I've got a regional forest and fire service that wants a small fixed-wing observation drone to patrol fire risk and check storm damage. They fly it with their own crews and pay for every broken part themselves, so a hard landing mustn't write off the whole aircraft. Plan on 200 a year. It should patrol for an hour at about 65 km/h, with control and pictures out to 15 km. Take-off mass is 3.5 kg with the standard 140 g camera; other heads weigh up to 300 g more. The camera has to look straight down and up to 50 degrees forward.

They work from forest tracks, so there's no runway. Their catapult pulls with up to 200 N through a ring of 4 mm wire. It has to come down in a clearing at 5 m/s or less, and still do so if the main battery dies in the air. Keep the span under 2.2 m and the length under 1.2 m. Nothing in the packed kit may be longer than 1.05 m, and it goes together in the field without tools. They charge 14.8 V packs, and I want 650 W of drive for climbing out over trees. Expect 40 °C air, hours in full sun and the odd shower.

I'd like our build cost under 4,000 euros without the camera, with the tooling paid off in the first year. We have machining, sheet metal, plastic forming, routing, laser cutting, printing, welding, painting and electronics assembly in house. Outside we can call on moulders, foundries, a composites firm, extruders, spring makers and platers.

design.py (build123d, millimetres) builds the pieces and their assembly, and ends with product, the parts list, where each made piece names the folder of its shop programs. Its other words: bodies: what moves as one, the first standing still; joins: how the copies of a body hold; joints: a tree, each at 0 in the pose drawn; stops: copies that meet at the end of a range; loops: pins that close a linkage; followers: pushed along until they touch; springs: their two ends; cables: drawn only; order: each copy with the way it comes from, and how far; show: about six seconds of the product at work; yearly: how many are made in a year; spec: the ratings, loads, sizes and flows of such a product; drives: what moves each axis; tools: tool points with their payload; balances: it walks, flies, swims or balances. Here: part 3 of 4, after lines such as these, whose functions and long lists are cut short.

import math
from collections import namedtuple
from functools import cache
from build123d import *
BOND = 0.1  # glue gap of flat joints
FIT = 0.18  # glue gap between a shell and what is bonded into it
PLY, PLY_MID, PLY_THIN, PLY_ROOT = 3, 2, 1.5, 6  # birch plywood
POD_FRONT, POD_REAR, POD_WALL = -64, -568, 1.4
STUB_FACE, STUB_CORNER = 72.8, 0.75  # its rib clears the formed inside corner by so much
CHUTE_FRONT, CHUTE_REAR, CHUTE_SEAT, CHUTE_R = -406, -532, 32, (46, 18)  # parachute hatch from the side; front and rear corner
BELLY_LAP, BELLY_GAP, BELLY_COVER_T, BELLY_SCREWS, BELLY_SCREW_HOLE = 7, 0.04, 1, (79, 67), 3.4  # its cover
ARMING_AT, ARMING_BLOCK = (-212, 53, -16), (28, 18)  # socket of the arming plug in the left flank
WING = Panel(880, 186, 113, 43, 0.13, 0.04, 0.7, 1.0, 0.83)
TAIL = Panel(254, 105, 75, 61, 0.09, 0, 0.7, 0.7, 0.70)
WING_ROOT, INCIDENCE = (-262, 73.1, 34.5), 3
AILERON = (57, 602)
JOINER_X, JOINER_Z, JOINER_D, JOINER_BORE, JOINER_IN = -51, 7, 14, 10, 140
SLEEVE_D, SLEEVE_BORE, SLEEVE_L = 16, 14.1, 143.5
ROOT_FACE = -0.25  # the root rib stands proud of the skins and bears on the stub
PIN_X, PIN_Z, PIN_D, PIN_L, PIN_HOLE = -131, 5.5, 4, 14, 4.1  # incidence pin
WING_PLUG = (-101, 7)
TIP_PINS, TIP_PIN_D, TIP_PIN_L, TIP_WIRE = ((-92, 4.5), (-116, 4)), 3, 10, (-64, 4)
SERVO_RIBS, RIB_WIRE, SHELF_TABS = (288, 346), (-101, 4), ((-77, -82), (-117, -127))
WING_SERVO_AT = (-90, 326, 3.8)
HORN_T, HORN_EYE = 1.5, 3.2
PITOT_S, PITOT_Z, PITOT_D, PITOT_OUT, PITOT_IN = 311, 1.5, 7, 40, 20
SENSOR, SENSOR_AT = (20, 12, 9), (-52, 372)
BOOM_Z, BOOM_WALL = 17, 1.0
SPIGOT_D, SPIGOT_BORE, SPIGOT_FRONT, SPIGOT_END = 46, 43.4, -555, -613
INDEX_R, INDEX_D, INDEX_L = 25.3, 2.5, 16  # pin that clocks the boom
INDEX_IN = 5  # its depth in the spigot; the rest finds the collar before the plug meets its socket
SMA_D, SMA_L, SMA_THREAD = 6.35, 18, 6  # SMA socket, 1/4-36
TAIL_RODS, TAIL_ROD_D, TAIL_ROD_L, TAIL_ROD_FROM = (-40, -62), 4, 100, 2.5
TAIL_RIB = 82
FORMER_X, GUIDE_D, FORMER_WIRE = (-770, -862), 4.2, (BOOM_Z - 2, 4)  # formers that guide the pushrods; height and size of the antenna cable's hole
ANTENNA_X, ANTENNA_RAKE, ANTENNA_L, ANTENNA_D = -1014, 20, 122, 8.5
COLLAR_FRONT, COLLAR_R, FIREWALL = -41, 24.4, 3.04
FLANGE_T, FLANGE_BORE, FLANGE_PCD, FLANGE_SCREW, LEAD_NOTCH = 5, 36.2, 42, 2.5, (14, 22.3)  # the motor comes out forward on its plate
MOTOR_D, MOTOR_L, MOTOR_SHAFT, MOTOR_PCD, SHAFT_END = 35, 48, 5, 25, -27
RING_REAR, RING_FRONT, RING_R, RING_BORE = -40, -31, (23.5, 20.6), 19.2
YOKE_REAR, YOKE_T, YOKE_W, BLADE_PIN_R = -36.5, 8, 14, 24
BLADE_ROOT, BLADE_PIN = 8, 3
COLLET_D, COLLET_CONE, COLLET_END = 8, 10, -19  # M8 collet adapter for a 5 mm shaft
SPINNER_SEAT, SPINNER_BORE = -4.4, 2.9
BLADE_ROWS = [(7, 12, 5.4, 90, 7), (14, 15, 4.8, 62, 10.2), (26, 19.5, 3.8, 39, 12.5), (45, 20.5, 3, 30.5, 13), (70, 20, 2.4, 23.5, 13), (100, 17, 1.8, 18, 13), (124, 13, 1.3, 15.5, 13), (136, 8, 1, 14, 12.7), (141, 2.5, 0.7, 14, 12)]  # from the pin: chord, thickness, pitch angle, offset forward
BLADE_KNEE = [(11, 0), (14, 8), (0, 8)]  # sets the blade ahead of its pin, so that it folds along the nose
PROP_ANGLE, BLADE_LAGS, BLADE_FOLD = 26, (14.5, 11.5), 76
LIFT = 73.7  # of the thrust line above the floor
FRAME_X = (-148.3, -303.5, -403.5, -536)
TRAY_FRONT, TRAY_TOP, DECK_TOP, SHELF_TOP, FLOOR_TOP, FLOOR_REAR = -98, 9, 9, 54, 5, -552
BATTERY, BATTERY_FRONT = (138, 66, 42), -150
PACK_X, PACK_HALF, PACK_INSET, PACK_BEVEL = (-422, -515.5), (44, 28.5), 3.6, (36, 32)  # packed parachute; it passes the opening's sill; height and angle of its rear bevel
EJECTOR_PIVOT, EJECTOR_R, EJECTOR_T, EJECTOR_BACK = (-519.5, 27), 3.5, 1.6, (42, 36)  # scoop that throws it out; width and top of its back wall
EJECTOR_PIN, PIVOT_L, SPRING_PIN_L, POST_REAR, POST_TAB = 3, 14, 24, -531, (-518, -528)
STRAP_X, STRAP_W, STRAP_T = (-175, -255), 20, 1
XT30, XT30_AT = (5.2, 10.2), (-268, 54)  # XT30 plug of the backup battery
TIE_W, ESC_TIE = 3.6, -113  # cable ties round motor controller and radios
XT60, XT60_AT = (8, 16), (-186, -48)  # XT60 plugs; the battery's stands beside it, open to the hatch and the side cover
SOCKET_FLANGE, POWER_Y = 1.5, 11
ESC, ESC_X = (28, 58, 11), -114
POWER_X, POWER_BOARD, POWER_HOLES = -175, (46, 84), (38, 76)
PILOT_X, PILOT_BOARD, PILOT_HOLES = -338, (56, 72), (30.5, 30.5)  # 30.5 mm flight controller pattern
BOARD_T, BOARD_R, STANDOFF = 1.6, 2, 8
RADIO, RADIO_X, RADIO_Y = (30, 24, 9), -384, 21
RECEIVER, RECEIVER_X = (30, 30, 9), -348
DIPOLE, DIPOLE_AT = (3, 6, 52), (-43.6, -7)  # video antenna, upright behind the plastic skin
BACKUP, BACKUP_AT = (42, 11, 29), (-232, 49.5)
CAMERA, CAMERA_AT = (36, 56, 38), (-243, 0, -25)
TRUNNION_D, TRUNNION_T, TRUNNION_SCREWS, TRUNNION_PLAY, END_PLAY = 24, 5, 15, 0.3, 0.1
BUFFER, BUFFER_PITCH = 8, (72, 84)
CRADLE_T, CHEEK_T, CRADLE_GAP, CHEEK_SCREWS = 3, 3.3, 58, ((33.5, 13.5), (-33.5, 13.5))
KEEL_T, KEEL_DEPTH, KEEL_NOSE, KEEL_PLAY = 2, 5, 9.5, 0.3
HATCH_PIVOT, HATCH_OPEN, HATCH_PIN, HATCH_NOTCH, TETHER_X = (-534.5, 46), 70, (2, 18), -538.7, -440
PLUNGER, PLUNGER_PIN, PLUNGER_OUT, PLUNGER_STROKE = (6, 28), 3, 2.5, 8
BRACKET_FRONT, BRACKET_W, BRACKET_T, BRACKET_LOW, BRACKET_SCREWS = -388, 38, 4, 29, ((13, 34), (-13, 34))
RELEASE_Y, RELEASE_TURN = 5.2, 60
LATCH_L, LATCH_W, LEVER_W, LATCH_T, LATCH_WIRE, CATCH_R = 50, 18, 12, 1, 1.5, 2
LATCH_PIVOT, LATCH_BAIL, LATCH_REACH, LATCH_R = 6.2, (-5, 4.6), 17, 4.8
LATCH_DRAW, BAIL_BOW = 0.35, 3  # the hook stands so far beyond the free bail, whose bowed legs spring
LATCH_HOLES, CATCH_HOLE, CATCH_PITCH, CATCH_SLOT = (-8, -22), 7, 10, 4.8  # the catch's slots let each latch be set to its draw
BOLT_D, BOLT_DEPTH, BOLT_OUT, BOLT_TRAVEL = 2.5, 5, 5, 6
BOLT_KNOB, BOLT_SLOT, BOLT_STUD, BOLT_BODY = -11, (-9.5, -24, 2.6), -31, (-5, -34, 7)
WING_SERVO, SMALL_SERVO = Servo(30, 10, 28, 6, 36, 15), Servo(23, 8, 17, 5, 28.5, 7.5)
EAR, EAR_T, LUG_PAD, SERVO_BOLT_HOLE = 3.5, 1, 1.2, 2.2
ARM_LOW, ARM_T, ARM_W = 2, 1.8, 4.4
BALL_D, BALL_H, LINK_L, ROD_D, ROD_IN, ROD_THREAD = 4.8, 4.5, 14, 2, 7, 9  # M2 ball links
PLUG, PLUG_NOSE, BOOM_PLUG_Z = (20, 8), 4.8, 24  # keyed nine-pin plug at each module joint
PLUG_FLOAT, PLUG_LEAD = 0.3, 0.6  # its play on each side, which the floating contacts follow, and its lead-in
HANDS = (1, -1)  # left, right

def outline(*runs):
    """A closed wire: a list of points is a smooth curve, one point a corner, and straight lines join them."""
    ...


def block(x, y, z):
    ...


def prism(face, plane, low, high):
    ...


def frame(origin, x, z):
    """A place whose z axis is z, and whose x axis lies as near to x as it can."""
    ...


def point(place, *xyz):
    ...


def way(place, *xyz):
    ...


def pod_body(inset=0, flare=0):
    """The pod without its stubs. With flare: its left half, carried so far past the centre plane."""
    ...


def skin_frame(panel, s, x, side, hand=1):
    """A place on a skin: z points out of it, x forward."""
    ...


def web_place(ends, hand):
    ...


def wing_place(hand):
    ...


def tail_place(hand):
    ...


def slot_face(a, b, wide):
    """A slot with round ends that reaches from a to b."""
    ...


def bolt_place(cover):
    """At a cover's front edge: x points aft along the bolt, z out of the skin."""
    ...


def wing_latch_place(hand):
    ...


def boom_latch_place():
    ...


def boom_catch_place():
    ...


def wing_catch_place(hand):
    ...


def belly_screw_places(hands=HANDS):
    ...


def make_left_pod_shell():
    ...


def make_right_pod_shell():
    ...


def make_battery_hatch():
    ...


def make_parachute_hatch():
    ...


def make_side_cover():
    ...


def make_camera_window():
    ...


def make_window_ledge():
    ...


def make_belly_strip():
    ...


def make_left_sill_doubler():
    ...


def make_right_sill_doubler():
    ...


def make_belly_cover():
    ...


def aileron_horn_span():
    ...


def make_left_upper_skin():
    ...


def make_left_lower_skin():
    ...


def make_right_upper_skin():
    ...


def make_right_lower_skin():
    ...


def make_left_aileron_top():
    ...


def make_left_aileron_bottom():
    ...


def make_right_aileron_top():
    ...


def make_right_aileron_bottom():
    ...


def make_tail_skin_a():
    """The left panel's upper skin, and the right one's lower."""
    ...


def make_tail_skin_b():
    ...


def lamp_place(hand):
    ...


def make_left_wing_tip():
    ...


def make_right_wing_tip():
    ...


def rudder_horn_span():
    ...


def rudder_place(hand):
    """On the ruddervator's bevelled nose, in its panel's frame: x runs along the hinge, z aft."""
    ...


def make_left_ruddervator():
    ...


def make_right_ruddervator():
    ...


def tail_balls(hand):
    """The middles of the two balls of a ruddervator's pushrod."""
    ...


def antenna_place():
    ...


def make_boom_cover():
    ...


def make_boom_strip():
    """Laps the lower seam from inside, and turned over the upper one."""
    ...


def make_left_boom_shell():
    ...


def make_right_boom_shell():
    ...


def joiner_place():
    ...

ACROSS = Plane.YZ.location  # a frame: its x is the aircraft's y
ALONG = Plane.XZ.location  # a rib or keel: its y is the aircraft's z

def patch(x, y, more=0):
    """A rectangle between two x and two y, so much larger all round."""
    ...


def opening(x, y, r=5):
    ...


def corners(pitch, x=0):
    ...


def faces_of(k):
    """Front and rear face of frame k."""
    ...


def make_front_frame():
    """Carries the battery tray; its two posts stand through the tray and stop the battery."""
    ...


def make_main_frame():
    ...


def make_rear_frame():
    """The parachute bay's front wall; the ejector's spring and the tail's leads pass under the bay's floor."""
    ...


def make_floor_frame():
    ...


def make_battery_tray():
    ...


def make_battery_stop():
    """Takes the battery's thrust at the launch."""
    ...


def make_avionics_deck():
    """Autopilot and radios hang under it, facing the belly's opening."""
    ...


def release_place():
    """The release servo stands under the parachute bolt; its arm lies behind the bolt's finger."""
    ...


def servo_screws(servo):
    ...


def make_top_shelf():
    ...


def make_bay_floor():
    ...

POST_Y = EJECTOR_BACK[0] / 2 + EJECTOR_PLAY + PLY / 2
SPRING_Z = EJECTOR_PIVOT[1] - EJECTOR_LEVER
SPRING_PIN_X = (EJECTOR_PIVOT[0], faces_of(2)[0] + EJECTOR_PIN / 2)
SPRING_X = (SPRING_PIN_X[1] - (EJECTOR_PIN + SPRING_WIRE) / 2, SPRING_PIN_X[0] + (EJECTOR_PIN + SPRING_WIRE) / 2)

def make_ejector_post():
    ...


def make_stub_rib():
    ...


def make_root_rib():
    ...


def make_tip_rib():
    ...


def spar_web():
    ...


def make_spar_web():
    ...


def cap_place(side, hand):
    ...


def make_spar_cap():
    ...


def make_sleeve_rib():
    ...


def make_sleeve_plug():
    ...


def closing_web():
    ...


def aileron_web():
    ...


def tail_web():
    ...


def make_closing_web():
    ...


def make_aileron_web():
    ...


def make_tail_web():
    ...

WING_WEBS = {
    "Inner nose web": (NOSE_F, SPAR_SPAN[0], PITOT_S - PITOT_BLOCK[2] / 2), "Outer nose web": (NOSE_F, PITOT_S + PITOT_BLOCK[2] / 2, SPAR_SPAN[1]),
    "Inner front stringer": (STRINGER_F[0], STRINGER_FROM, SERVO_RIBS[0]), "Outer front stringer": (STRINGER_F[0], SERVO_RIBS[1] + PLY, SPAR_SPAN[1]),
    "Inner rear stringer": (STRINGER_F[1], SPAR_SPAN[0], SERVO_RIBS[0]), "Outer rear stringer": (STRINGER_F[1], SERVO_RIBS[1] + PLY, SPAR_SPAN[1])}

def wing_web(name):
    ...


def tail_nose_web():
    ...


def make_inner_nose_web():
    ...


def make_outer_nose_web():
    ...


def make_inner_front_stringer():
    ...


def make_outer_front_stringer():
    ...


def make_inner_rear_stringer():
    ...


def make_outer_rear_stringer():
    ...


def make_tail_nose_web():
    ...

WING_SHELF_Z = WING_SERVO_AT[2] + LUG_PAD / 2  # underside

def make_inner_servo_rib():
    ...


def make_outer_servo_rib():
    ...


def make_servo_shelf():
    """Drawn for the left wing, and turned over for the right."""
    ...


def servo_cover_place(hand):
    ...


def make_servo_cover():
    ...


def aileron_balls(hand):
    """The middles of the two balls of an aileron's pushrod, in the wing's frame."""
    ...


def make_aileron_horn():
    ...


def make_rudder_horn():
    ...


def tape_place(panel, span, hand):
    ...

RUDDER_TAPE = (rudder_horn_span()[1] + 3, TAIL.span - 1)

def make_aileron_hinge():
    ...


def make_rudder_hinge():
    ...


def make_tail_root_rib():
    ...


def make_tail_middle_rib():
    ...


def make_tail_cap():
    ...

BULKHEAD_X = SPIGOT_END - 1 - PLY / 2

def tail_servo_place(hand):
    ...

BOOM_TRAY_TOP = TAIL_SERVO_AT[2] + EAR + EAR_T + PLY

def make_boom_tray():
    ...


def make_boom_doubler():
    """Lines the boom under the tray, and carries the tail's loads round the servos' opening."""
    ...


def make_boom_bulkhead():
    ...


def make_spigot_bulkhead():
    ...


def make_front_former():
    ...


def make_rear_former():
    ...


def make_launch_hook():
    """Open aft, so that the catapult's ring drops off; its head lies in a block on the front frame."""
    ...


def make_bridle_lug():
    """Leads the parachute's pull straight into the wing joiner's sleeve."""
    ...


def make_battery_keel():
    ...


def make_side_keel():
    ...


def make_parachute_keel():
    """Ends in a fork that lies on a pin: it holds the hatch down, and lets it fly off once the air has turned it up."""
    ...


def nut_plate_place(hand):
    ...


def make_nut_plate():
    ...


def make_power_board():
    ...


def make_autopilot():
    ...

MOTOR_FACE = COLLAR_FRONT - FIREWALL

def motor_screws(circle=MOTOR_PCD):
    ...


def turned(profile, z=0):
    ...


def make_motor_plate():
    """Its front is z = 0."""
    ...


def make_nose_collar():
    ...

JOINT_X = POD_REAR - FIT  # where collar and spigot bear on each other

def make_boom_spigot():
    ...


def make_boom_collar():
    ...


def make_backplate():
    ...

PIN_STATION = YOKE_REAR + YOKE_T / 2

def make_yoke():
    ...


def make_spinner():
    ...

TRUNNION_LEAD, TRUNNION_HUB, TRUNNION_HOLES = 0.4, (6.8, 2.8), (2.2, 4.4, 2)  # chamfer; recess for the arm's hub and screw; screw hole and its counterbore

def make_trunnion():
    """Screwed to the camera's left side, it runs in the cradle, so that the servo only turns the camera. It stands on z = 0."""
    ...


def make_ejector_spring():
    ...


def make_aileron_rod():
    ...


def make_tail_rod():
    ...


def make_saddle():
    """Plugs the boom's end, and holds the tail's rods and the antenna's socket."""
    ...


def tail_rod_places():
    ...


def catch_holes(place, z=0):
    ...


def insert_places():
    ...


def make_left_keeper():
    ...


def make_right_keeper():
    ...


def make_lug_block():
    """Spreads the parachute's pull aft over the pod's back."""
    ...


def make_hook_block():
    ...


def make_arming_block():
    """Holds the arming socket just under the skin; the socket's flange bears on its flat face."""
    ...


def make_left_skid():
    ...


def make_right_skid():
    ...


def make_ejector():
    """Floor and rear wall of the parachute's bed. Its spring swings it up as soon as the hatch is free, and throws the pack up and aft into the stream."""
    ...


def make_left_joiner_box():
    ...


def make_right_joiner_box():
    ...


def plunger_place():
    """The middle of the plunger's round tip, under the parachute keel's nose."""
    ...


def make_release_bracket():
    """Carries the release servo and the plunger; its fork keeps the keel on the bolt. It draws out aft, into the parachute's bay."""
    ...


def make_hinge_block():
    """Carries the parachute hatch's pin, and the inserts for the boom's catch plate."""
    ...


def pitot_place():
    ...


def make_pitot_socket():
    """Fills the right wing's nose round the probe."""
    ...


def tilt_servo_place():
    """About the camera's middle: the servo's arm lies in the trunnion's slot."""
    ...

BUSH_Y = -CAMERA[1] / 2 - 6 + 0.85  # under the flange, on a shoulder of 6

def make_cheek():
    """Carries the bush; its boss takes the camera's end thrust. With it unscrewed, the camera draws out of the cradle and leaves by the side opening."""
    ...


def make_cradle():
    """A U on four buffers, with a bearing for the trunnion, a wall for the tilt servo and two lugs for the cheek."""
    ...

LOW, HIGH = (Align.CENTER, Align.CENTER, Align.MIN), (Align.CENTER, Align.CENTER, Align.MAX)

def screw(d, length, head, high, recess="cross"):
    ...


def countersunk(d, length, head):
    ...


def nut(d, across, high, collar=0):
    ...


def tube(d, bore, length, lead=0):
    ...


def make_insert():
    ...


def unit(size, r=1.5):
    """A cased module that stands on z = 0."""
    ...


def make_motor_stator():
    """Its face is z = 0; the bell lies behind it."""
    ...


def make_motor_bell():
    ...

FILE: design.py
def make_collet():
    back, slope = RING_REAR - 0.5, (COLLET_CONE - COLLET_D - 0.3) / 2 / (YOKE_REAR - RING_REAR)
    profile = [(back, MOTOR_SHAFT / 2), (back, COLLET_CONE / 2 + 0.5 * slope), (YOKE_REAR + 0.15 / slope, COLLET_D / 2), (COLLET_END, COLLET_D / 2), (COLLET_END, 1.5), (SHAFT_END + 1, 1.5), (SHAFT_END + 1, MOTOR_SHAFT / 2)]
    with BuildPart() as collet:
        add(turned(profile))
        add(block((back, SHAFT_END - 3), (-0.4, 0.4), (-10, 10)), mode=Mode.SUBTRACT)
    return collet.part


def make_blade():
    """About its pin, which is z; y runs to the tip. The square heel stops it on the yoke."""
    r = YOKE_T / 2
    sections = []
    for y, wide, thick, pitch, offset in BLADE_ROWS:
        turn = math.radians(pitch)
        sections.append(Plane((offset, y, 0), x_dir=(math.sin(turn), 0, math.cos(turn)), z_dir=(0, 1, 0)) * Wire([Edge.make_ellipse(wide / 2, thick / 2)]))
    with BuildPart() as blade:
        with BuildSketch():
            Circle(r)
            Polygon((0, -r), (r, -r), *BLADE_KNEE, (-0.85 * r, 0.5 * r), align=None)
        extrude(amount=BLADE_ROOT / 2 - 0.05, both=True)
        chamfer(blade.edges().filter_by(Plane.XY), 1.1)
        add(Solid.make_loft(sections))
        Hole(BLADE_PIN / 2 + 0.03)
    return blade.part


def servo_case(servo, lugs=False):
    """The output's axis is z, the case's top z = 0. Lugs lie flat in its middle; ears stand across it."""
    middle = servo.near - servo.long / 2
    with BuildPart() as case:
        with Locations((middle, 0)):
            Box(servo.long, servo.wide, servo.high, align=HIGH)
        fillet(case.edges().filter_by(Axis.Z), 0.8)
        Cylinder(3.6, 1.2, align=LOW)
        with BuildSketch(Plane.XZ.shift_origin((0, 0, -servo.high / 2)) if lugs else Plane.XY.offset(-EAR - EAR_T / 2)):
            with Locations((middle, 0)):
                RectangleRounded(servo.pitch + 4.5, 7 if lugs else servo.wide - 1, 1.5)
                with GridLocations(servo.pitch, 0, 2, 1):
                    Circle(1.15, mode=Mode.SUBTRACT)
        extrude(amount=(LUG_PAD if lugs else EAR_T) / 2, both=True)
        with Locations((0, 0, 1.2)):
            Hole(2.03, 4.2)
    return case.part


def servo_output(servo):
    """The splined shaft with its metal arm, tapped M2, and the arm's screw."""
    with BuildPart() as output:
        with BuildSketch(Plane.XY.offset(ARM_LOW)):
            Circle(3.2)
            add(slot_face((-ARM_W / 2, 0), (servo.arm + ARM_W / 2, 0), ARM_W))
            with Locations((servo.arm, 0)):
                Circle(ROD_D / 2, mode=Mode.SUBTRACT)
        extrude(amount=ARM_T)
        with Locations((0, 0, -2.95)):
            Cylinder(2, 2.95 + ARM_LOW, align=LOW)
        with Locations((0, 0, ARM_LOW + ARM_T)):
            Cylinder(1.8, 0.8, align=LOW)
    return output.part


def make_link_ball():
    with BuildPart() as ball:
        with BuildSketch():
            RegularPolygon(2, 6, major_radius=False)
        extrude(amount=1)
        Cylinder(1.1, BALL_H, align=LOW)
        Cylinder(ROD_D / 2, 3.3, align=HIGH)
        with Locations((0, 0, BALL_H)):
            Sphere(BALL_D / 2)
    return ball.part


def make_link_socket():
    with BuildPart() as socket:
        Cylinder(3.6, 2.8)
        with BuildSketch(Plane.YZ.offset(5)):
            Circle(2)
        extrude(amount=LINK_L - 5)
        with Locations((4, 0)):
            Box(3, 3, 2.4)
        Sphere(BALL_D / 2 + 0.03, mode=Mode.SUBTRACT)
        with Locations(Plane.YZ.offset(LINK_L)):
            Hole(ROD_D / 2, ROD_IN + 1)
    return socket.part


def make_latch_base():
    wide, ear = LEVER_W - 2 * LATCH_T - 0.3, LATCH_R - LATCH_T - 0.3
    with BuildPart() as base:
        with BuildSketch():
            add(opening((LATCH_HOLES[1] - 4, ear), (-wide / 2, wide / 2), 0.3))
        extrude(amount=LATCH_T)
        with BuildSketch(Plane.XZ):
            add(patch((-ear, ear - 0.3), (0, LATCH_PIVOT)))
            with Locations((0, LATCH_PIVOT)):
                Circle(ear)
        extrude(amount=wide / 2, both=True)
        add(block((-6, 6), (LATCH_T - wide / 2, wide / 2 - LATCH_T), (LATCH_T, 20)), mode=Mode.SUBTRACT)
        with Locations(*((x, 0) for x in LATCH_HOLES)):
            Hole(1.6)
        with Locations(ALONG * Pos(0, LATCH_PIVOT)):  # the rivet
            Cylinder(1.25, wide + 3)
            with Locations(*((0, 0, k * (wide / 2 + 1.55)) for k in (1, -1))):
                Cylinder(2, 0.6)
    return base.part


def make_latch_lever():
    """Open along its back, where the screws are reached."""
    wide, top, tail = LEVER_W, LATCH_PIVOT + LATCH_R, LATCH_REACH + CATCH_R - LATCH_L
    back = [(0, top), (0.5 * tail, top - 0.8), (0.8 * tail, top - 0.3), (tail, top + 2.2)]
    with BuildPart() as lever:
        with BuildSketch(Plane.XZ):
            add(Face(outline(back, (tail - 0.4, top + 1.2), [(0.8 * tail, top - 2.8), (0.5 * tail, 5), (LATCH_BAIL[0], 2.4), (0, LATCH_PIVOT - LATCH_R + 0.2)])))
            with Locations((0, LATCH_PIVOT)):
                Circle(LATCH_R - 0.05)
        extrude(amount=wide / 2, both=True)
        with BuildSketch(Plane.XZ):
            add(Face(outline([(x, z - LATCH_T) for x, z in back], (tail - 2, 0), (8, 0), (8, 14), (0, 14))))
        extrude(amount=wide / 2 - LATCH_T, both=True, mode=Mode.SUBTRACT)
        with BuildSketch():
            add(slot_face((LATCH_HOLES[0] + 3.3, 0), (LATCH_HOLES[1] - 3.3, 0), 6.4))
        extrude(amount=20, mode=Mode.SUBTRACT)
        with BuildSketch():
            add(opening((tail - 0.2, 20), (-wide / 2 - 0.1, wide / 2 + 0.1), 3))
        extrude(amount=20, mode=Mode.INTERSECT)
        with Locations(ALONG * Pos(0, LATCH_PIVOT)):
            Hole(1.3)
        with Locations(ALONG * Pos(*LATCH_BAIL)):
            Hole(LATCH_WIRE / 2 + 0.05)
    return lever.part


def make_latch_bail():
    """Spring wire, drawn free."""
    (back, z), y, front = LATCH_BAIL, (LATCH_W - LATCH_WIRE) / 2, LATCH_REACH + LATCH_WIRE / 2
    end = LEVER_W / 2 - LATCH_T - 0.1
    with BuildPart() as bail:
        with BuildLine():
            leg = [(back, z), ((back + front) / 2, z + BAIL_BOW), (front, z)]
            FilletPolyline((back, -end, z), *((a, -y, b) for a, b in leg), *((a, y, b) for a, b in leg[::-1]), (back, end, z), radius=1.5)
        with BuildSketch(Plane((back, -end, z), z_dir=(0, -1, 0))):
            Circle(LATCH_WIRE / 2)
        sweep()
    return bail.part


def make_catch_plate():
    """The bail bears on the hook at x = 0."""
    top = LATCH_BAIL[1] + LATCH_WIRE
    with BuildPart() as plate:
        with BuildSketch():
            add(opening((0.2, CATCH_HOLE + 4.2), (-LATCH_W / 2, LATCH_W / 2), 1.5))
        extrude(amount=LATCH_T)
        with BuildSketch(Plane.XZ):
            with Locations((CATCH_R, top)):
                Circle(CATCH_R + LATCH_T)
                Circle(CATCH_R, mode=Mode.SUBTRACT)
            add(patch((-2, CATCH_R), (top, 20)), mode=Mode.INTERSECT)
            add(Face(outline((-LATCH_T, top), (-LATCH_T, LATCH_T), (0, 0), (1, 0), (1, LATCH_T), (0, LATCH_T), (0, top))))
        extrude(amount=4.75, both=True)
        with BuildSketch():
            with Locations(*((CATCH_HOLE, k * CATCH_PITCH / 2) for k in (1, -1))):
                SlotOverall(CATCH_SLOT, 3.2)
        extrude(amount=LATCH_T, mode=Mode.SUBTRACT)
    return plate.part


BOLT_TOP = -POD_WALL - 0.2


def make_bolt_body():
    """Bonded under the skin, and located by its stud."""
    front, rear, wide = BOLT_BODY
    with BuildPart() as body:
        add(block((front, rear), (-wide / 2, wide / 2), (BOLT_TOP, -BOLT_DEPTH - 2.4)))
        chamfer(body.edges().filter_by(Axis.X), 0.8)
        with Locations((BOLT_STUD, 0, BOLT_TOP)):
            Cylinder(1.2, 0.2 - BOLT_TOP, align=LOW)
        with BuildSketch(Plane.YZ.offset(front)):
            with Locations((0, -BOLT_DEPTH)):
                Circle(BOLT_D / 2 + 0.03)
        extrude(amount=BOLT_KNOB - BOLT_TRAVEL - 6 - front, mode=Mode.SUBTRACT)
        with BuildSketch():
            add(slot_face((BOLT_KNOB + 1.03, 0), (BOLT_KNOB - BOLT_TRAVEL - 1.03, 0), 2.06))
        extrude(amount=-12, mode=Mode.SUBTRACT)
    return body.part


def make_bolt():
    with BuildPart() as bolt:
        with BuildSketch(Plane.YZ.offset(BOLT_OUT)):
            with Locations((0, -BOLT_DEPTH)):
                Circle(BOLT_D / 2)
        extrude(amount=BOLT_KNOB - 4 - BOLT_OUT)
        chamfer(bolt.edges().group_by(Axis.X)[-1], 0.8)
        with Locations((BOLT_KNOB, 0, -14)):  # the knob above, the finger below
            Cylinder(1, 16.5, align=LOW)
    return bolt.part


def make_module_socket():
    """Its face is z = 0, and the plug comes from above."""
    with BuildPart() as socket:
        with BuildSketch():
            RectangleRounded(*PLUG, 1.6)
        extrude(amount=-12)
        with BuildSketch():
            Trapezoid(PLUG[0] - 2.6, PLUG[1] - 2.6, 78)
        extrude(amount=-PLUG_NOSE - 0.2, mode=Mode.SUBTRACT)
        chamfer(socket.faces().sort_by(Axis.Z)[-1].inner_wires()[0].edges(), PLUG_LEAD)
    return socket.part


def make_module_plug():
    with BuildPart() as plug:
        with BuildSketch(Plane.XY.offset(BOND)):
            RectangleRounded(*PLUG, 1.6)
        extrude(amount=9)
        with BuildSketch(Plane.XY.offset(BOND)):
            Trapezoid(PLUG[0] - 2.7 - 2 * PLUG_FLOAT, PLUG[1] - 2.6 - 2 * PLUG_FLOAT, 78)
        extrude(amount=-PLUG_NOSE)
        chamfer(plug.edges().group_by(Axis.Z)[0], PLUG_LEAD)
    return plug.part


def power_socket(size=XT60):
    """Stands in the tray, its flange on z = 0."""
    with BuildPart() as socket:
        with BuildSketch(Plane.XY.offset(-7)):
            RectangleRounded(*size, 1)
        extrude(amount=15)
        with BuildSketch():
            RectangleRounded(size[0] + 3, size[1] + 3, 2)
        extrude(amount=SOCKET_FLANGE)
        with BuildSketch(Plane.XY.offset(8)):
            Trapezoid(size[1] - 2, size[0] - 2, 70, rotation=90)
        extrude(amount=-7.2, mode=Mode.SUBTRACT)
    return socket.part


def power_plug(size=XT60, loop=False):
    with BuildPart() as plug:
        with BuildSketch(Plane.XY.offset(8)):
            RectangleRounded(*size, 1)
        extrude(amount=8)
        with BuildSketch(Plane.XY.offset(8)):
            Trapezoid(size[1] - 1.96, size[0] - 1.96, 70, rotation=90)
        extrude(amount=-7)
        if loop:  # the wire bridge, by which it is pulled
            with Locations(Plane.YZ.shift_origin((0, 0, 17))):
                Torus(5, 1.8)
    return plug.part


def strap(size, wide):
    """Round a unit of that size and through its tray, about the face on which it sits."""
    high = size[2] + PLY
    with BuildPart() as band:
        with BuildSketch(Plane.YZ):
            with Locations((0, high / 2 - PLY)):
                RectangleRounded(size[1] + 2 * STRAP_T, high + 2 * STRAP_T, STRAP_T + 0.1)
                RectangleRounded(size[1], high, 0.1, mode=Mode.SUBTRACT)
        extrude(amount=wide / 2, both=True)
    return band.part


def make_parachute():
    (front, rear), (wide, narrow), (low, lean) = PACK_X, PACK_HALF, PACK_BEVEL
    plan = Face(outline((front, -wide), (front, wide), (rear, narrow), (rear, -narrow)))
    bevel = Face(outline((rear, low), (rear + 40 * math.tan(math.radians(lean)), low + 40), (rear, low + 40)))
    with BuildPart() as pack:
        add(pod_body(PACK_INSET) & prism(plan, Plane.XY, FLOOR_TOP + EJECTOR_T, 90))
        add(prism(bevel, Plane.XZ, -60, 60), mode=Mode.SUBTRACT)
        add(block((front + 1, rear), (-3, 3), (CHUTE_SEAT, 90)) - pod_body(POD_WALL + FIT + KEEL_DEPTH), mode=Mode.SUBTRACT)  # the keel holds it down
    return pack.part


def make_plunger_body():
    """Its spring is."""
    with BuildPart() as body:
        with Locations((0, 0, -PLUNGER_OUT)):
            Cylinder(PLUNGER[0] / 2, PLUNGER[1], align=HIGH)
            Hole(PLUNGER_PIN / 2 + 0.03, 15.55)
    return body.part


def make_plunger_pin():
    with BuildPart() as pin:
        Cylinder(PLUNGER_PIN / 2, 18, align=HIGH)
        Sphere(PLUNGER_PIN / 2)
    return pin.part


def make_camera():
    """Daylight video and still cameras in one case, looking down."""
    with BuildPart() as camera:
        with Locations((0, 0, 2)):
            Box(CAMERA[0], CAMERA[1], CAMERA[2] - 4)
        fillet(camera.edges().filter_by(Axis.Y), 5)
        for y, d in ((-10, 26), (14, 18)):
            with Locations((0, y, -CAMERA[2] / 2 - 3)):
                Cylinder(d / 2, 9, align=LOW)
                Cylinder(d / 2 - 2, 1.5, align=LOW, mode=Mode.SUBTRACT)
        with Locations(ALONG * Pos(0, 0, CAMERA[1] / 2)):
            Hole(1.5, 9)
        with Locations(Plane.ZX.offset(CAMERA[1] / 2)):
            with GridLocations(0, TRUNNION_SCREWS, 1, 2):
                Hole(1, 5)
    return camera.part


def make_buffer():
    with BuildPart() as buffer:
        Cylinder(BUFFER / 2, BUFFER, align=LOW)
        with Locations((0, 0, BUFFER), Rot(180, 0, 0)):
            Hole(1.5, 3.6)
    return buffer.part


def make_bush():
    with BuildPart() as bush:
        Cylinder(2.75, 3.25, align=HIGH)
        Cylinder(4.75, 0.75, align=LOW)
        Hole(2.03)
    return bush.part


def make_shoulder_screw():
    with BuildPart() as bolt:
        add(Pos(0, 0, 6) * screw(4, 6, 7, 3, "hex"))
        Cylinder(1.5, 7, align=HIGH)
    return bolt.part


def make_pitot():
    """Its axis is z, from the leading edge; two nipples behind."""
    with BuildPart() as probe:
        with Locations((0, 0, -PITOT_IN)):
            Cylinder(PITOT_D / 2, PITOT_IN + PITOT_OUT, align=LOW)
            fillet(probe.edges().group_by(Axis.Z)[-1], 2)
            with Locations((0, 1.9), (0, -1.9)):
                Cylinder(1.1, 7, align=HIGH)
        with Locations((0, 0, PITOT_OUT)):
            Hole(0.9, 12)
        with Locations(*(Pos(0, 0, PITOT_OUT - 18) * Rot(0, 0, a) * Rot(90, 0, 0) * Pos(0, 0, PITOT_D / 2) for a in (0, 90, 180, 270))):  # static holes
            Hole(0.4, 1.5)
    return probe.part


def make_airspeed_sensor():
    with BuildPart() as sensor:
        Box(*SENSOR, align=LOW)
        with Locations(*(Pos(-SENSOR[0] / 2, y, SENSOR[2] / 2 + 1) * Rot(0, -90, 0) for y in (-2.5, 2.5))):
            Cylinder(1.1, 5, align=LOW)
    return sensor.part


def make_lamp():
    """LED 5."""
    with BuildPart() as lamp:
        Cylinder(2.5, 8.6, align=LOW)
        fillet(lamp.edges().group_by(Axis.Z)[-1], 2.4)
        Cylinder(2.9, 1, align=LOW)
        with Locations((1.25, 0), (-1.25, 0)):
            Box(0.5, 0.5, 4, align=HIGH)
    return lamp.part

def make_antenna():
    with BuildPart() as whip:
        Cylinder(ANTENNA_D / 2, 16, align=LOW)
        with Locations((0, 0, 16)):
            Cone(ANTENNA_D / 2 - 0.3, ANTENNA_D / 2 - 0.7, ANTENNA_L - 16, align=LOW)
        fillet(whip.edges().group_by(Axis.Z)[-1], 1.5)
        Cylinder(SMA_D / 2, SMA_THREAD, align=LOW, mode=Mode.SUBTRACT)
    return whip.part


def make_antenna_socket():
    with BuildPart() as socket:
        Cylinder(SMA_D / 2, SMA_L, align=HIGH)
        Cylinder(SMA_D / 2, SMA_THREAD, align=LOW)
    return socket.part


# Places in the product; where there are two, the left one comes first

UP = Pos(0, 0, LIFT)
OVER = Rot(180, 0, 0)
WINGS, TAILS = ({hand: UP * place(hand) for hand in HANDS} for place in (wing_place, tail_place))
PROP = UP * Rot(PROP_ANGLE, 0, 0)
MOTOR = Pos(MOTOR_FACE, 0, 0) * ACROSS
BLADE_PINS = [PROP * Rot(turn, 0, 0) * Pos(PIN_STATION, BLADE_PIN_R, 0) for turn in (0, 180)]
GIMBAL = UP * Pos(CAMERA_AT)
LATCHES = [UP * place for place in (*map(wing_latch_place, HANDS), boom_latch_place())]
CATCHES = [UP * place for place in (*map(wing_catch_place, HANDS), boom_catch_place())]
BOLTS = [UP * bolt_place(cover) for cover in ("battery", "parachute", "side")]
PLUGS = [*(WINGS[h] * frame((WING_PLUG[0], h * (STUB_FACE - WING_ROOT[1]), WING_PLUG[1]), (1, 0, 0), (0, h, 0)) for h in HANDS), UP * frame((SPIGOT_END - 0.5, 0, BOOM_PLUG_Z), (0, 1, 0), (-1, 0, 0))]
XT60S = [UP * Pos(*XT60_AT, TRAY_TOP) * Rot(0, 0, 90), UP * frame(ARMING_AT, (0, 0, 1), (0, 1, 0))]
BELLY_HOLES = [UP * place for place in belly_screw_places()]
TRUNNION = GIMBAL * frame((0, CAMERA[1] / 2, 0), (-1, 0, 0), (0, 1, 0))
BACKUP_PLUG = UP * Pos(*XT30_AT, TRAY_TOP) * Rot(0, 0, 90)
BRACKET_HOLES = [UP * Pos(faces_of(2)[0], 0, 0) * ACROSS * Pos(p) for p in BRACKET_SCREWS]
CHEEK_HOLES = [GIMBAL * Pos(0, BUSH_Y + CHEEK_T, 0) * ALONG * Pos(p) for p in CHEEK_SCREWS]
TRAY_UNDER, DECK_UNDER = TRAY_TOP - PLY, DECK_TOP - PLY
RADIOS = [UP * Pos(RADIO_X, hand * RADIO_Y, DECK_UNDER) * OVER for hand in HANDS]
SPRING_PINS = [UP * ALONG * Pos(x, SPRING_Z) for x in SPRING_PIN_X]
POWER_POSTS = [UP * Pos(*p, TRAY_UNDER) * OVER for p in corners(POWER_HOLES, POWER_X)]
PILOT_POSTS = [UP * Pos(*p, DECK_UNDER) * OVER for p in corners(PILOT_HOLES, PILOT_X)]
BUFFERS = [UP * Pos(*p, TRAY_UNDER) * OVER for p in corners(BUFFER_PITCH, CAMERA_AT[0])]
WING_SERVOS = [WINGS[h] * frame((WING_SERVO_AT[0], h * WING_SERVO_AT[1], WING_SERVO_AT[2]), (1, 0, 0), (0, h, 0)) for h in HANDS]
SMALL_SERVOS = [*(UP * tail_servo_place(h) for h in HANDS), UP * release_place(), GIMBAL * tilt_servo_place()]
WING_ARMS = [place * Rot(0, 0, 90 * h) for place, h in zip(WING_SERVOS, HANDS)]
SMALL_ARMS = [place * Rot(0, 0, turn) for place, turn in zip(SMALL_SERVOS, (-90, 90, 180 - RELEASE_TURN / 2, 90))]
SERVO_SCREWS = [*(WINGS[h] * Pos(WING_SERVO_AT[0] + x, h * (WING_SERVO_AT[1] - WING_SERVO.high / 2), WING_SHELF_Z - LUG_PAD) * OVER for h in HANDS for x in servo_screws(WING_SERVO)),
                *(place * Pos(x, 0, -EAR) for place in SMALL_SERVOS[:3] for x in servo_screws(SMALL_SERVO)), *(SMALL_SERVOS[3] * Pos(x, 0, -EAR - EAR_T) * OVER for x in servo_screws(SMALL_SERVO))]
SERVO_NUTS = [place * OVER * Pos(0, 0, grip) for place, grip in zip(SERVO_SCREWS, [LUG_PAD + PLY] * 4 + [EAR_T + PLY] * 6 + [EAR_T + CHEEK_T] * 2)]

# The four linkages, ailerons first: where each ball stands, and where its socket and the rod lie
ARM_BALLS = [place * Pos(servo.arm, 0, ARM_LOW + ARM_T) for servo, arms in ((WING_SERVO, WING_ARMS), (SMALL_SERVO, SMALL_ARMS[:2])) for place in arms]
HORN_BALLS = [*(WINGS[h] * frame(aileron_balls(h)[1], (1, 0, 0), (0, h, 0)) * Pos(0, 0, -BALL_H) for h in HANDS), *(UP * frame(tail_balls(h)[1], (1, 0, 0), way(TAILS[h], 0, -h, 0)) * Pos(0, 0, -BALL_H) for h in HANDS)]


def socket_place(ball, other):
    middle = point(ball, 0, 0, BALL_H)
    along, axis = (point(other, 0, 0, BALL_H) - middle).normalized(), way(ball, 0, 0, 1)
    return frame(middle, along, axis - along * axis.dot(along))


ARM_SOCKETS, HORN_SOCKETS = list(map(socket_place, ARM_BALLS, HORN_BALLS)), list(map(socket_place, HORN_BALLS, ARM_BALLS))
RODS = [place * Pos(LINK_L - ROD_IN, 0, 0) for place in ARM_SOCKETS]
SENSOR_PLACE = WINGS[-1] * skin_frame(WING, SENSOR_AT[1], SENSOR_AT[0], -1, -1) * OVER * Pos(0, 0, WING.wall + FIT) * Rot(0, 0, -90)


def ribs(panels, s):
    return [place * Pos(0, hand * s, 0) * ALONG for hand, place in panels.items()]


def spanwise(x, s, z):
    """In each wing, with z pointing outboard."""
    return [WINGS[h] * frame((x, h * s, z), (1, 0, 0), (0, h, 0)) for h in HANDS]


def web_places(name):
    return [WINGS[h] * web_place(wing_web(name)[1], h) for h in HANDS]


def copies(piece, places):
    return [place * piece for place in places]


if __name__ == "__main__":
    short_m3, pan_m3, long_m3 = (screw(3, length, 5.6, 2.4) for length in (4, 6, 8))
    pan_m2, nut_m2 = screw(2, 6, 4, 1.6), nut(2, 4, 1.6)
    assembly = Compound(children=[
        UP * make_left_pod_shell(),  # Left pod shell-1
        UP * make_right_pod_shell(),  # Right pod shell-1
        UP * make_camera_window(),  # Camera window-1
        UP * make_window_ledge(),  # Window ledge-1
        UP * make_left_skid(),  # Left skid-1
        UP * make_right_skid(),  # Right skid-1
        UP * make_belly_strip(),  # Belly strip-1
        UP * make_left_sill_doubler(),  # Left sill doubler-1
        UP * make_right_sill_doubler(),  # Right sill doubler-1
        UP * make_belly_cover(),  # Belly cover-1
        *copies(pan_m3, [hole * Pos(0, 0, BELLY_GAP + BELLY_COVER_T) for hole in BELLY_HOLES]),  # Belly screw
        *copies(nut(3, 5.5, 2.4), [hole * OVER * Pos(0, 0, POD_WALL + FIT) for hole in BELLY_HOLES]),  # Belly nut
        UP * make_hook_block(),  # Hook block-1
        UP * ALONG * make_launch_hook(),  # Launch hook-1
        UP * Pos(FRAME_X[0], 0, 0) * ACROSS * make_front_frame(),  # Front frame-1
        UP * Pos(FRAME_X[1], 0, 0) * ACROSS * make_main_frame(),  # Main frame-1
        UP * Pos(FRAME_X[2], 0, 0) * ACROSS * make_rear_frame(),  # Rear frame-1
        UP * Pos(FRAME_X[3], 0, 0) * ACROSS * make_floor_frame(),  # Floor frame-1
        UP * Pos(0, 0, TRAY_TOP - PLY / 2) * make_battery_tray(),  # Battery tray-1
        UP * Pos(0, 0, DECK_TOP - PLY / 2) * make_avionics_deck(),  # Avionics deck-1
        UP * Pos(0, 0, SHELF_TOP - PLY / 2) * make_top_shelf(),  # Top shelf-1
        UP * Pos(0, 0, FLOOR_TOP - PLY / 2) * make_bay_floor(),  # Bay floor-1
        UP * ALONG * make_bridle_lug(),  # Bridle lug-1
        UP * make_lug_block(),  # Lug block-1
        UP * joiner_place() * Pos(0, 0, -STUB_FACE) * tube(SLEEVE_D, SLEEVE_BORE, 2 * STUB_FACE),  # Centre sleeve-1
        UP * joiner_place() * Pos(0, 0, -WING_ROOT[1] - JOINER_IN) * tube(JOINER_D, JOINER_BORE, 2 * (WING_ROOT[1] + JOINER_IN), 0.6),  # Wing joiner-1
        *copies(make_stub_rib(), ribs(WINGS, STUB_FACE - WING_ROOT[1] - POD_WALL - FIT - PLY / 2)),  # Stub rib
        UP * make_left_keeper(),  # Left keeper-1
        UP * make_right_keeper(),  # Right keeper-1
        *copies(make_module_socket(), PLUGS),  # Module socket
        *copies(make_module_plug(), PLUGS),  # Module plug

        UP * make_battery_hatch(),  # Battery hatch-1
        UP * ALONG * make_battery_keel(),  # Battery keel-1
        UP * make_side_cover(),  # Side cover-1
        UP * OVER * make_side_keel(),  # Side keel-1
        UP * make_parachute_hatch(),  # Parachute hatch-1
        UP * ALONG * make_parachute_keel(),  # Parachute keel-1
        UP * make_hinge_block(),  # Hinge block-1
        UP * ALONG * Pos(*HATCH_PIVOT, -HATCH_PIN[1] / 2) * tube(HATCH_PIN[0], 0, HATCH_PIN[1], 0.2),  # Hatch pin-1
        UP * make_release_bracket(),  # Release bracket-1
        *copies(screw(3, 10, 5.5, 3, "hex"), [hole * OVER * Pos(0, 0, PLY + BRACKET_T) for hole in BRACKET_HOLES]),  # Bracket screw
        *copies(nut(3, 5.5, 2.4), BRACKET_HOLES),  # Bracket nut
        UP * plunger_place() * make_plunger_body(),  # Plunger body-1
        UP * plunger_place() * make_plunger_pin(),  # Plunger pin-1
        UP * make_parachute(),  # Parachute-1
        UP * make_ejector(),  # Ejector-1
        *copies(make_ejector_post(), [UP * Pos(0, hand * POST_Y, 0) * ALONG for hand in HANDS]),  # Ejector post
        *copies(tube(EJECTOR_PIN, 0, PIVOT_L, 0.4), [UP * frame((EJECTOR_PIVOT[0], hand * (POST_Y + PLY / 2), EJECTOR_PIVOT[1]), (1, 0, 0), (0, -hand, 0)) for hand in HANDS]),  # Ejector pin
        *copies(tube(EJECTOR_PIN, 0, SPRING_PIN_L, 0.4), [place * Pos(0, 0, -SPRING_PIN_L / 2) for place in SPRING_PINS]),  # Spring pin
        UP * Pos(SPRING_X[1], 0, SPRING_Z) * ACROSS * make_ejector_spring(),  # Ejector spring-1
        *copies(make_bolt_body(), BOLTS),  # Bolt body
        *copies(make_bolt(), BOLTS),  # Bolt

        UP * Pos(BATTERY_FRONT - BATTERY[0] / 2, 0, TRAY_TOP) * unit(BATTERY, 3),  # Battery-1
        *copies(strap(BATTERY, STRAP_W), [UP * Pos(x, 0, TRAY_TOP) for x in STRAP_X]),  # Battery strap
        UP * Pos(0, 0, TRAY_TOP + PLY_ROOT / 2) * make_battery_stop(),  # Battery stop-1
        *copies(power_socket(), XT60S),  # Power socket
        XT60S[0] * power_plug(),  # Battery plug-1
        XT60S[1] * power_plug(loop=True),  # Arming plug-1
        UP * make_arming_block(),  # Arming block-1
        UP * Pos(ESC_X, 0, TRAY_UNDER) * OVER * unit(ESC),  # Motor controller-1
        UP * Pos(ESC_TIE, 0, TRAY_UNDER) * OVER * strap(ESC, TIE_W),  # Controller tie-1
        UP * Pos(POWER_X, 0, TRAY_UNDER - STANDOFF) * OVER * make_power_board(),  # Power board-1
        UP * Pos(PILOT_X, 0, DECK_UNDER - STANDOFF) * OVER * make_autopilot(),  # Autopilot-1
        *copies(nut(3, 5.5, STANDOFF), POWER_POSTS + PILOT_POSTS),  # Standoff
        *copies(pan_m3, [place * Pos(0, 0, -PLY) * OVER for place in POWER_POSTS + PILOT_POSTS + BUFFERS]),  # Tray screw
        *copies(pan_m3, [place * Pos(0, 0, STANDOFF + BOARD_T) for place in POWER_POSTS + PILOT_POSTS]),  # Board screw
        RADIOS[0] * unit(RADIO),  # Radio-1
        RADIOS[1] * unit(RADIO),  # Video transmitter-1
        *copies(strap(RADIO, TIE_W), RADIOS),  # Radio tie
        UP * Pos(faces_of(2)[0] + DIPOLE[0] / 2, *DIPOLE_AT) * unit(DIPOLE, 0.5),  # Video antenna-1
        UP * Pos(RECEIVER_X, 0, SHELF_TOP) * unit(RECEIVER),  # Satellite receiver-1
        UP * Pos(*BACKUP_AT, TRAY_TOP) * unit(BACKUP),  # Backup battery-1
        BACKUP_PLUG * power_socket(XT30),  # Backup socket-1
        BACKUP_PLUG * power_plug(XT30),  # Backup plug-1

        GIMBAL * make_cradle(),  # Cradle-1
        GIMBAL * Pos(0, BUSH_Y + CHEEK_T / 2, 0) * ALONG * make_cheek(),  # Cheek-1
        *copies(long_m3, [hole * Pos(0, 0, CHEEK_T) for hole in CHEEK_HOLES]),  # Cheek screw
        GIMBAL * make_camera(),  # Camera-1
        *copies(make_buffer(), BUFFERS),  # Buffer
        *copies(pan_m3, [place * Pos(0, 0, BUFFER + CRADLE_T) for place in BUFFERS]),  # Cradle screw
        GIMBAL * Pos(0, BUSH_Y, 0) * ALONG * make_bush(),  # Bush-1
        GIMBAL * Pos(0, -CAMERA[1] / 2, 0) * ALONG * make_shoulder_screw(),  # Shoulder screw-1
        TRUNNION * make_trunnion(),  # Trunnion-1
        *copies(pan_m2, [TRUNNION * Pos(k * TRUNNION_SCREWS / 2, 0, TRUNNION_T - TRUNNION_HOLES[2]) for k in (1, -1)]),  # Arm screw

        UP * make_nose_collar(),  # Nose collar-1
        UP * MOTOR * Pos(0, 0, FIREWALL) * make_motor_plate(),  # Motor plate-1
        *copies(countersunk(FLANGE_SCREW, 8, 4.7), [UP * MOTOR * Pos(*p, FIREWALL - 0.05) for p in motor_screws(FLANGE_PCD)]),  # Plate screw
        UP * MOTOR * make_motor_stator(),  # Motor stator-1
        PROP * MOTOR * make_motor_bell(),  # Motor bell-1
        *copies(countersunk(3, 8, 6.72), [UP * MOTOR * Pos(*p, FIREWALL - 0.04) for p in motor_screws()]),  # Motor screw
        PROP * make_collet(),  # Collet-1
        PROP * make_backplate(),  # Backplate-1
        PROP * make_yoke(),  # Yoke-1
        PROP * Pos(YOKE_REAR + YOKE_T, 0, 0) * ACROSS * tube(16, 8.4, 1.6),  # Propeller washer-1
        PROP * Pos(YOKE_REAR + YOKE_T + 1.6, 0, 0) * ACROSS * nut(COLLET_D, 13, 4),  # Propeller nut-1
        PROP * make_spinner(),  # Spinner-1
        PROP * Pos(SPINNER_SEAT, 0, 0) * ACROSS * screw(3, 20, 5.5, 3, "hex"),  # Spinner screw-1
        *copies(make_blade(), [place * Rot(0, 0, lag) for place, lag in zip(BLADE_PINS, BLADE_LAGS)]),  # Blade
        *copies(screw(BLADE_PIN, 20, 5.5, 3, "hex"), [place * Pos(0, 0, YOKE_W / 2) for place in BLADE_PINS]),  # Blade screw
        *copies(nut(BLADE_PIN, 5.5, 2.4, 1.6), [place * OVER * Pos(0, 0, YOKE_W / 2) for place in BLADE_PINS]),  # Blade nut

        WINGS[1] * make_left_upper_skin(),  # Left upper skin-1
        WINGS[1] * make_left_lower_skin(),  # Left lower skin-1
        WINGS[1] * make_left_aileron_top(),  # Left aileron top-1
        WINGS[1] * make_left_aileron_bottom(),  # Left aileron bottom-1
        WINGS[1] * make_left_wing_tip(),  # Left wing tip-1
        WINGS[-1] * make_right_upper_skin(),  # Right upper skin-1
        WINGS[-1] * make_right_lower_skin(),  # Right lower skin-1
        WINGS[-1] * make_right_aileron_top(),  # Right aileron top-1
        WINGS[-1] * make_right_aileron_bottom(),  # Right aileron bottom-1
        WINGS[-1] * make_right_wing_tip(),  # Right wing tip-1
        *copies(make_root_rib(), ribs(WINGS, ROOT_FACE + PLY_ROOT / 2)),  # Root rib
        *copies(make_sleeve_rib(), ribs(WINGS, JOINER_IN - PLY_ROOT / 2)),  # Sleeve rib
        *copies(make_inner_servo_rib(), ribs(WINGS, SERVO_RIBS[0] + PLY / 2)),  # Inner servo rib
        *copies(make_outer_servo_rib(), ribs(WINGS, SERVO_RIBS[1] + PLY / 2)),  # Outer servo rib
        *copies(make_tip_rib(), ribs(WINGS, WING.span + BOND - PLY / 2)),  # Tip rib
        *copies(make_spar_web(), [WINGS[h] * web_place(spar_web()[1], h) for h in HANDS]),  # Spar web
        *copies(make_closing_web(), [WINGS[h] * web_place(closing_web()[1], h) for h in HANDS]),  # Closing web
        *copies(make_inner_nose_web(), web_places("Inner nose web")),  # Inner nose web
        *copies(make_outer_nose_web(), web_places("Outer nose web")),  # Outer nose web
        *copies(make_inner_front_stringer(), web_places("Inner front stringer")),  # Inner front stringer
        *copies(make_outer_front_stringer(), web_places("Outer front stringer")),  # Outer front stringer
        *copies(make_inner_rear_stringer(), web_places("Inner rear stringer")),  # Inner rear stringer
        *copies(make_outer_rear_stringer(), web_places("Outer rear stringer")),  # Outer rear stringer
        WINGS[1] * web_place(spar_web()[1], 1) * make_left_joiner_box(),  # Left joiner box-1
        WINGS[-1] * web_place(spar_web()[1], -1) * make_right_joiner_box(),  # Right joiner box-1
        *copies(make_aileron_web(), [WINGS[h] * web_place(aileron_web()[1], h) for h in HANDS]),  # Aileron web
        *copies(make_spar_cap(), [WINGS[h] * cap_place(side, h) for side in (-1, 1) for h in HANDS]),  # Spar cap
        *copies(tube(SLEEVE_D, SLEEVE_BORE, SLEEVE_L), spanwise(JOINER_X, ROOT_FACE, JOINER_Z)),  # Wing sleeve
        *copies(make_sleeve_plug(), spanwise(JOINER_X, ROOT_FACE + SLEEVE_L - PLY / 2, JOINER_Z)),  # Sleeve plug
        *copies(tube(PIN_D, 0, PIN_L, 0.5), spanwise(PIN_X, ROOT_FACE + PLY_ROOT - PIN_L, PIN_Z)),  # Incidence pin
        *copies(tube(TIP_PIN_D, 0, TIP_PIN_L, 0.4), [place for x, z in TIP_PINS for place in spanwise(x, WING.span + BOND - PLY, z)]),  # Tip pin
        *copies(make_lamp(), [WINGS[h] * lamp_place(h) for h in HANDS]),  # Tip lamp
        *copies(make_servo_shelf(), [WINGS[h] * Pos(0, 0, WING_SHELF_Z + PLY / 2) * Rot(90 - 90 * h, 0, 0) for h in HANDS]),  # Servo shelf
        *copies(make_servo_cover(), [WINGS[h] * servo_cover_place(h) for h in HANDS]),  # Servo cover
        *copies(make_aileron_hinge(), [WINGS[h] * tape_place(WING, AILERON, h) for h in HANDS]),  # Aileron hinge
        *copies(make_aileron_horn(), ribs(WINGS, sum(aileron_horn_span()) / 2)),  # Aileron horn
        *copies(make_nut_plate(), [UP * nut_plate_place(h) for h in HANDS]),  # Nut plate
        WINGS[-1] * make_pitot_socket(),  # Pitot socket-1
        WINGS[-1] * pitot_place() * make_pitot(),  # Pitot probe-1
        SENSOR_PLACE * make_airspeed_sensor(),  # Airspeed sensor-1

        UP * make_boom_spigot(),  # Boom spigot-1
        UP * Pos(SPIGOT_END + PLY / 2, 0, 0) * ACROSS * make_spigot_bulkhead(),  # Spigot bulkhead-1
        UP * Pos(JOINT_X + INDEX_IN - INDEX_L, 0, BOOM_Z - INDEX_R) * ACROSS * tube(INDEX_D, 0, INDEX_L, 0.3),  # Index pin-1
        UP * make_boom_collar(),  # Boom collar-1
        UP * make_left_boom_shell(),  # Left boom shell-1
        UP * make_right_boom_shell(),  # Right boom shell-1
        UP * Pos(BULKHEAD_X, 0, 0) * ACROSS * make_boom_bulkhead(),  # Boom bulkhead-1
        UP * Pos(0, 0, BOOM_TRAY_TOP - PLY / 2) * make_boom_tray(),  # Boom tray-1
        UP * make_boom_doubler(),  # Boom doubler-1
        UP * make_boom_cover(),  # Boom cover-1
        *copies(make_boom_strip(), [UP, UP * Pos(0, 0, 2 * BOOM_Z) * OVER]),  # Boom strip
        UP * Pos(FORMER_X[0], 0, 0) * ACROSS * make_front_former(),  # Front former-1
        UP * Pos(FORMER_X[1], 0, 0) * ACROSS * make_rear_former(),  # Rear former-1
        UP * make_saddle(),  # Saddle-1
        UP * antenna_place() * make_antenna_socket(),  # Antenna socket-1
        UP * antenna_place() * make_antenna(),  # Antenna-1
        *copies(tube(TAIL_ROD_D, 0, TAIL_ROD_L, 0.4), [UP * place for place in tail_rod_places()]),  # Tail spar
        *copies(make_tail_skin_a(), [TAILS[1], TAILS[-1] * OVER]),  # Tail skin a
        *copies(make_tail_skin_b(), [TAILS[1] * OVER, TAILS[-1]]),  # Tail skin b
        *copies(make_tail_root_rib(), ribs(TAILS, PLY_MID / 2)),  # Tail root rib
        *copies(make_tail_middle_rib(), ribs(TAILS, TAIL_RIB + PLY_MID / 2)),  # Tail middle rib
        *copies(make_tail_cap(), ribs(TAILS, TAIL.span + BOND + PLY_THIN / 2)),  # Tail cap
        *copies(make_tail_web(), [TAILS[h] * web_place(tail_web()[1], h) for h in HANDS]),  # Tail web
        *copies(make_tail_nose_web(), [TAILS[h] * web_place(tail_nose_web()[1], h) for h in HANDS]),  # Tail nose web
        TAILS[1] * rudder_place(1) * make_left_ruddervator(),  # Left ruddervator-1
        TAILS[-1] * rudder_place(-1) * make_right_ruddervator(),  # Right ruddervator-1
        *copies(make_rudder_hinge(), [TAILS[h] * tape_place(TAIL, RUDDER_TAPE, h) for h in HANDS]),  # Rudder hinge
        *copies(make_rudder_horn(), ribs(TAILS, sum(rudder_horn_span()) / 2)),  # Rudder horn

        *copies(servo_case(WING_SERVO, lugs=True), WING_SERVOS),  # Wing servo
        *copies(servo_output(WING_SERVO), WING_ARMS),  # Wing servo arm
        *copies(servo_case(SMALL_SERVO), SMALL_SERVOS),  # Small servo
        *copies(servo_output(SMALL_SERVO), SMALL_ARMS),  # Small servo arm
        *copies(pan_m2, SERVO_SCREWS),  # Servo screw
        *copies(nut_m2, SERVO_NUTS),  # Servo nut
        *copies(make_link_ball(), ARM_BALLS + HORN_BALLS),  # Link ball
        *copies(make_link_socket(), ARM_SOCKETS + HORN_SOCKETS),  # Link socket
        *copies(nut_m2, [place * OVER * Pos(0, 0, HORN_T) for place in HORN_BALLS]),  # Link nut
        *copies(make_aileron_rod(), RODS[:2]),  # Aileron rod
        *copies(make_tail_rod(), RODS[2:]),  # Tail rod

        *copies(make_latch_base(), LATCHES),  # Latch base
        *copies(make_latch_lever(), LATCHES),  # Latch lever
        *copies(make_latch_bail(), LATCHES),  # Latch bail
        *copies(make_catch_plate(), CATCHES),  # Catch plate
        *copies(pan_m3, [place * Pos(x, 0, LATCH_T) for place in LATCHES[:2] for x in LATCH_HOLES]),  # Wing latch screw
        *copies(short_m3, [LATCHES[2] * Pos(x, 0, LATCH_T) for x in LATCH_HOLES]),  # Boom latch screw
        *copies(pan_m3, [hole for place in CATCHES[:2] for hole in catch_holes(place, LATCH_T)]),  # Wing catch screw
        *copies(long_m3, catch_holes(CATCHES[2], LATCH_T)),  # Boom catch screw
        *copies(make_insert(), [*catch_holes(CATCHES[0]), *catch_holes(CATCHES[1]), *(UP * place for place in insert_places()), *CHEEK_HOLES]),  # Insert
    ])


# The product

GREY, BLACK, STEEL = "#98979a paint", "black plastic", "stainless steel"
X, Y, Z = Vector(1, 0, 0), Vector(0, 1, 0), Vector(0, 0, 1)
SIDES = ((1, 1, "Left"), (2, -1, "Right"))  # number of the copy, hand, word


def xyz(v):
    return [round(c, 4) for c in Vector(v)]


def many(name, *numbers):
    return [f"{name}-{k}" for k in numbers]


def made(material, finish, *names, **words):
    return {name: {"folder": name.lower().replace(" ", "_"), "material": material, "finish": finish, **words} for name in names}


def both(*names):
    return [f"{word} {name}" for name in names for *_, word in SIDES]


def bought(name, material, finish, grams=None, *threads, **words):
    return {"bought": name, "material": material, "finish": finish, **({"grams": grams} if grams else {}), **({"threads": list(threads)} if threads else {}), **words}


def thread(d, pitch, start, end, male=False):
    return {"male": male, "d": d, "pitch": pitch, "from": xyz(start), "to": xyz(end)}


MOTOR_NAME = "brushless outrunner motor 3548, 600 rpm/V, 14.8 V 650 W, with M8 collet adapter"
WING_SERVO_NAME, SMALL_SERVO_NAME = "wing servo 10 mm, 6 V, metal gears, 0.7 N m", "servo 8 mm, 6 V, metal gears, 0.4 N m"
LATCH_NAME, BOLT_NAME, LINK_NAME = "toggle latch 50 x 18 with spring bail, stainless", "spring hatch bolt 2.5 mm, 6 mm travel", "ball link M2, 4.8 mm ball"
PLUNGER_NAME = "spring plunger 6 x 28, smooth, 8 mm stroke, 3 to 7 N"
CARBON = ("carbon fibre", "#1c1c1e plastic")

PIECES = {
    **made("ABS", GREY, *both("pod shell", "boom shell", "upper skin", "lower skin", "aileron top", "aileron bottom"), "Tail skin a", "Tail skin b", "Battery hatch", "Parachute hatch", "Side cover", "Servo cover", "Boom cover", "Belly cover"),
    **made("ABS", "grey plastic", "Window ledge", "Belly strip", "Boom strip", *both("sill doubler"), "Boom doubler"),
    **made("PC", "clear", "Camera window"),
    **made("ASA", GREY, *both("wing tip", "skid")),
    **made("PETG", GREY, *both("ruddervator")),
    **made("ASA", BLACK, *both("keeper", "joiner box"), "Saddle", "Hinge block", "Lug block", "Hook block", "Arming block", "Ejector", "Release bracket", "Pitot socket", "Cradle", "Cheek"),
    **made("plywood", "birch", "Front frame", "Main frame", "Rear frame", "Floor frame", "Battery tray", "Battery stop", "Avionics deck", "Top shelf", "Bay floor", "Stub rib", "Root rib", "Sleeve rib", "Sleeve plug", "Inner servo rib",
           "Outer servo rib", "Tip rib", "Servo shelf", "Spar web", "Spigot bulkhead", "Boom bulkhead", "Boom tray", "Tail middle rib", "Front former", "Rear former", "Ejector post", *WING_WEBS),
    **made("plywood", GREY, "Closing web", "Aileron web", "Tail root rib", "Tail cap"),
    **made("phenolic laminate", GREY, "Tail web"),
    **made("phenolic laminate", BLACK, "Battery keel", "Parachute keel", "Side keel", "Aileron horn", "Rudder horn", "Tail nose web"),
    **made("fabric", "#98979a fabric", "Aileron hinge", "Rudder hinge", flexible=True),
    **made("aluminium 6061-T6", "aluminium", "Nose collar", "Boom spigot", "Boom collar", "Motor plate", "Backplate", "Bridle lug", "Launch hook", "Nut plate"),
    **made("aluminium 7075-T6", "aluminium", "Yoke"),
    **made("acetal (POM)", "white plastic", "Spinner", "Trunnion"),
    **made("spring steel", "zinc steel", "Ejector spring"),
    **made("stainless steel 304", STEEL, "Aileron rod", "Tail rod", threads=[]),
    **made("FR4", "green", "Power board", "Autopilot"),

    "Motor stator": bought(MOTOR_NAME, "steel", BLACK, 105, *(thread(3, 0.5, (*p, 0), (*p, -6)) for p in motor_screws())),
    "Motor bell": bought(MOTOR_NAME, "steel", "aluminium", 70),
    "Collet": bought(MOTOR_NAME, "aluminium", "aluminium", 4, thread(COLLET_D, 1.25, (COLLET_END, 0, 0), (SHAFT_END - 3, 0, 0), True), thread(3, 0.5, (COLLET_END, 0, 0), (SHAFT_END + 1, 0, 0))),
    "Blade": bought("folding propeller blade 13 x 10, carbon, 8 mm root", *CARBON, 11),
    "Wing servo": bought(WING_SERVO_NAME, "aluminium", BLACK, 22),
    "Wing servo arm": bought(WING_SERVO_NAME, "aluminium", "aluminium", 2, thread(ROD_D, 0.4, (WING_SERVO.arm, 0, ARM_LOW + ARM_T), (WING_SERVO.arm, 0, ARM_LOW))),
    "Small servo": bought(SMALL_SERVO_NAME, "aluminium", BLACK, 8),
    "Small servo arm": bought(SMALL_SERVO_NAME, "aluminium", "aluminium", 1, thread(ROD_D, 0.4, (SMALL_SERVO.arm, 0, ARM_LOW + ARM_T), (SMALL_SERVO.arm, 0, ARM_LOW))),
    "Link ball": bought(LINK_NAME, "steel", STEEL, 0.7, thread(ROD_D, 0.4, (0, 0, 0), (0, 0, -3.3), True)),

    "Link socket": bought(LINK_NAME, "PA6", BLACK, 0.3, thread(ROD_D, 0.4, (LINK_L, 0, 0), (LINK_L - ROD_IN - 1, 0, 0))),
    **dict.fromkeys(("Latch base", "Latch lever"), bought(LATCH_NAME, STEEL, "chrome")),
    "Latch bail": bought(LATCH_NAME, "stainless spring steel 301", "chrome", flexible=True),
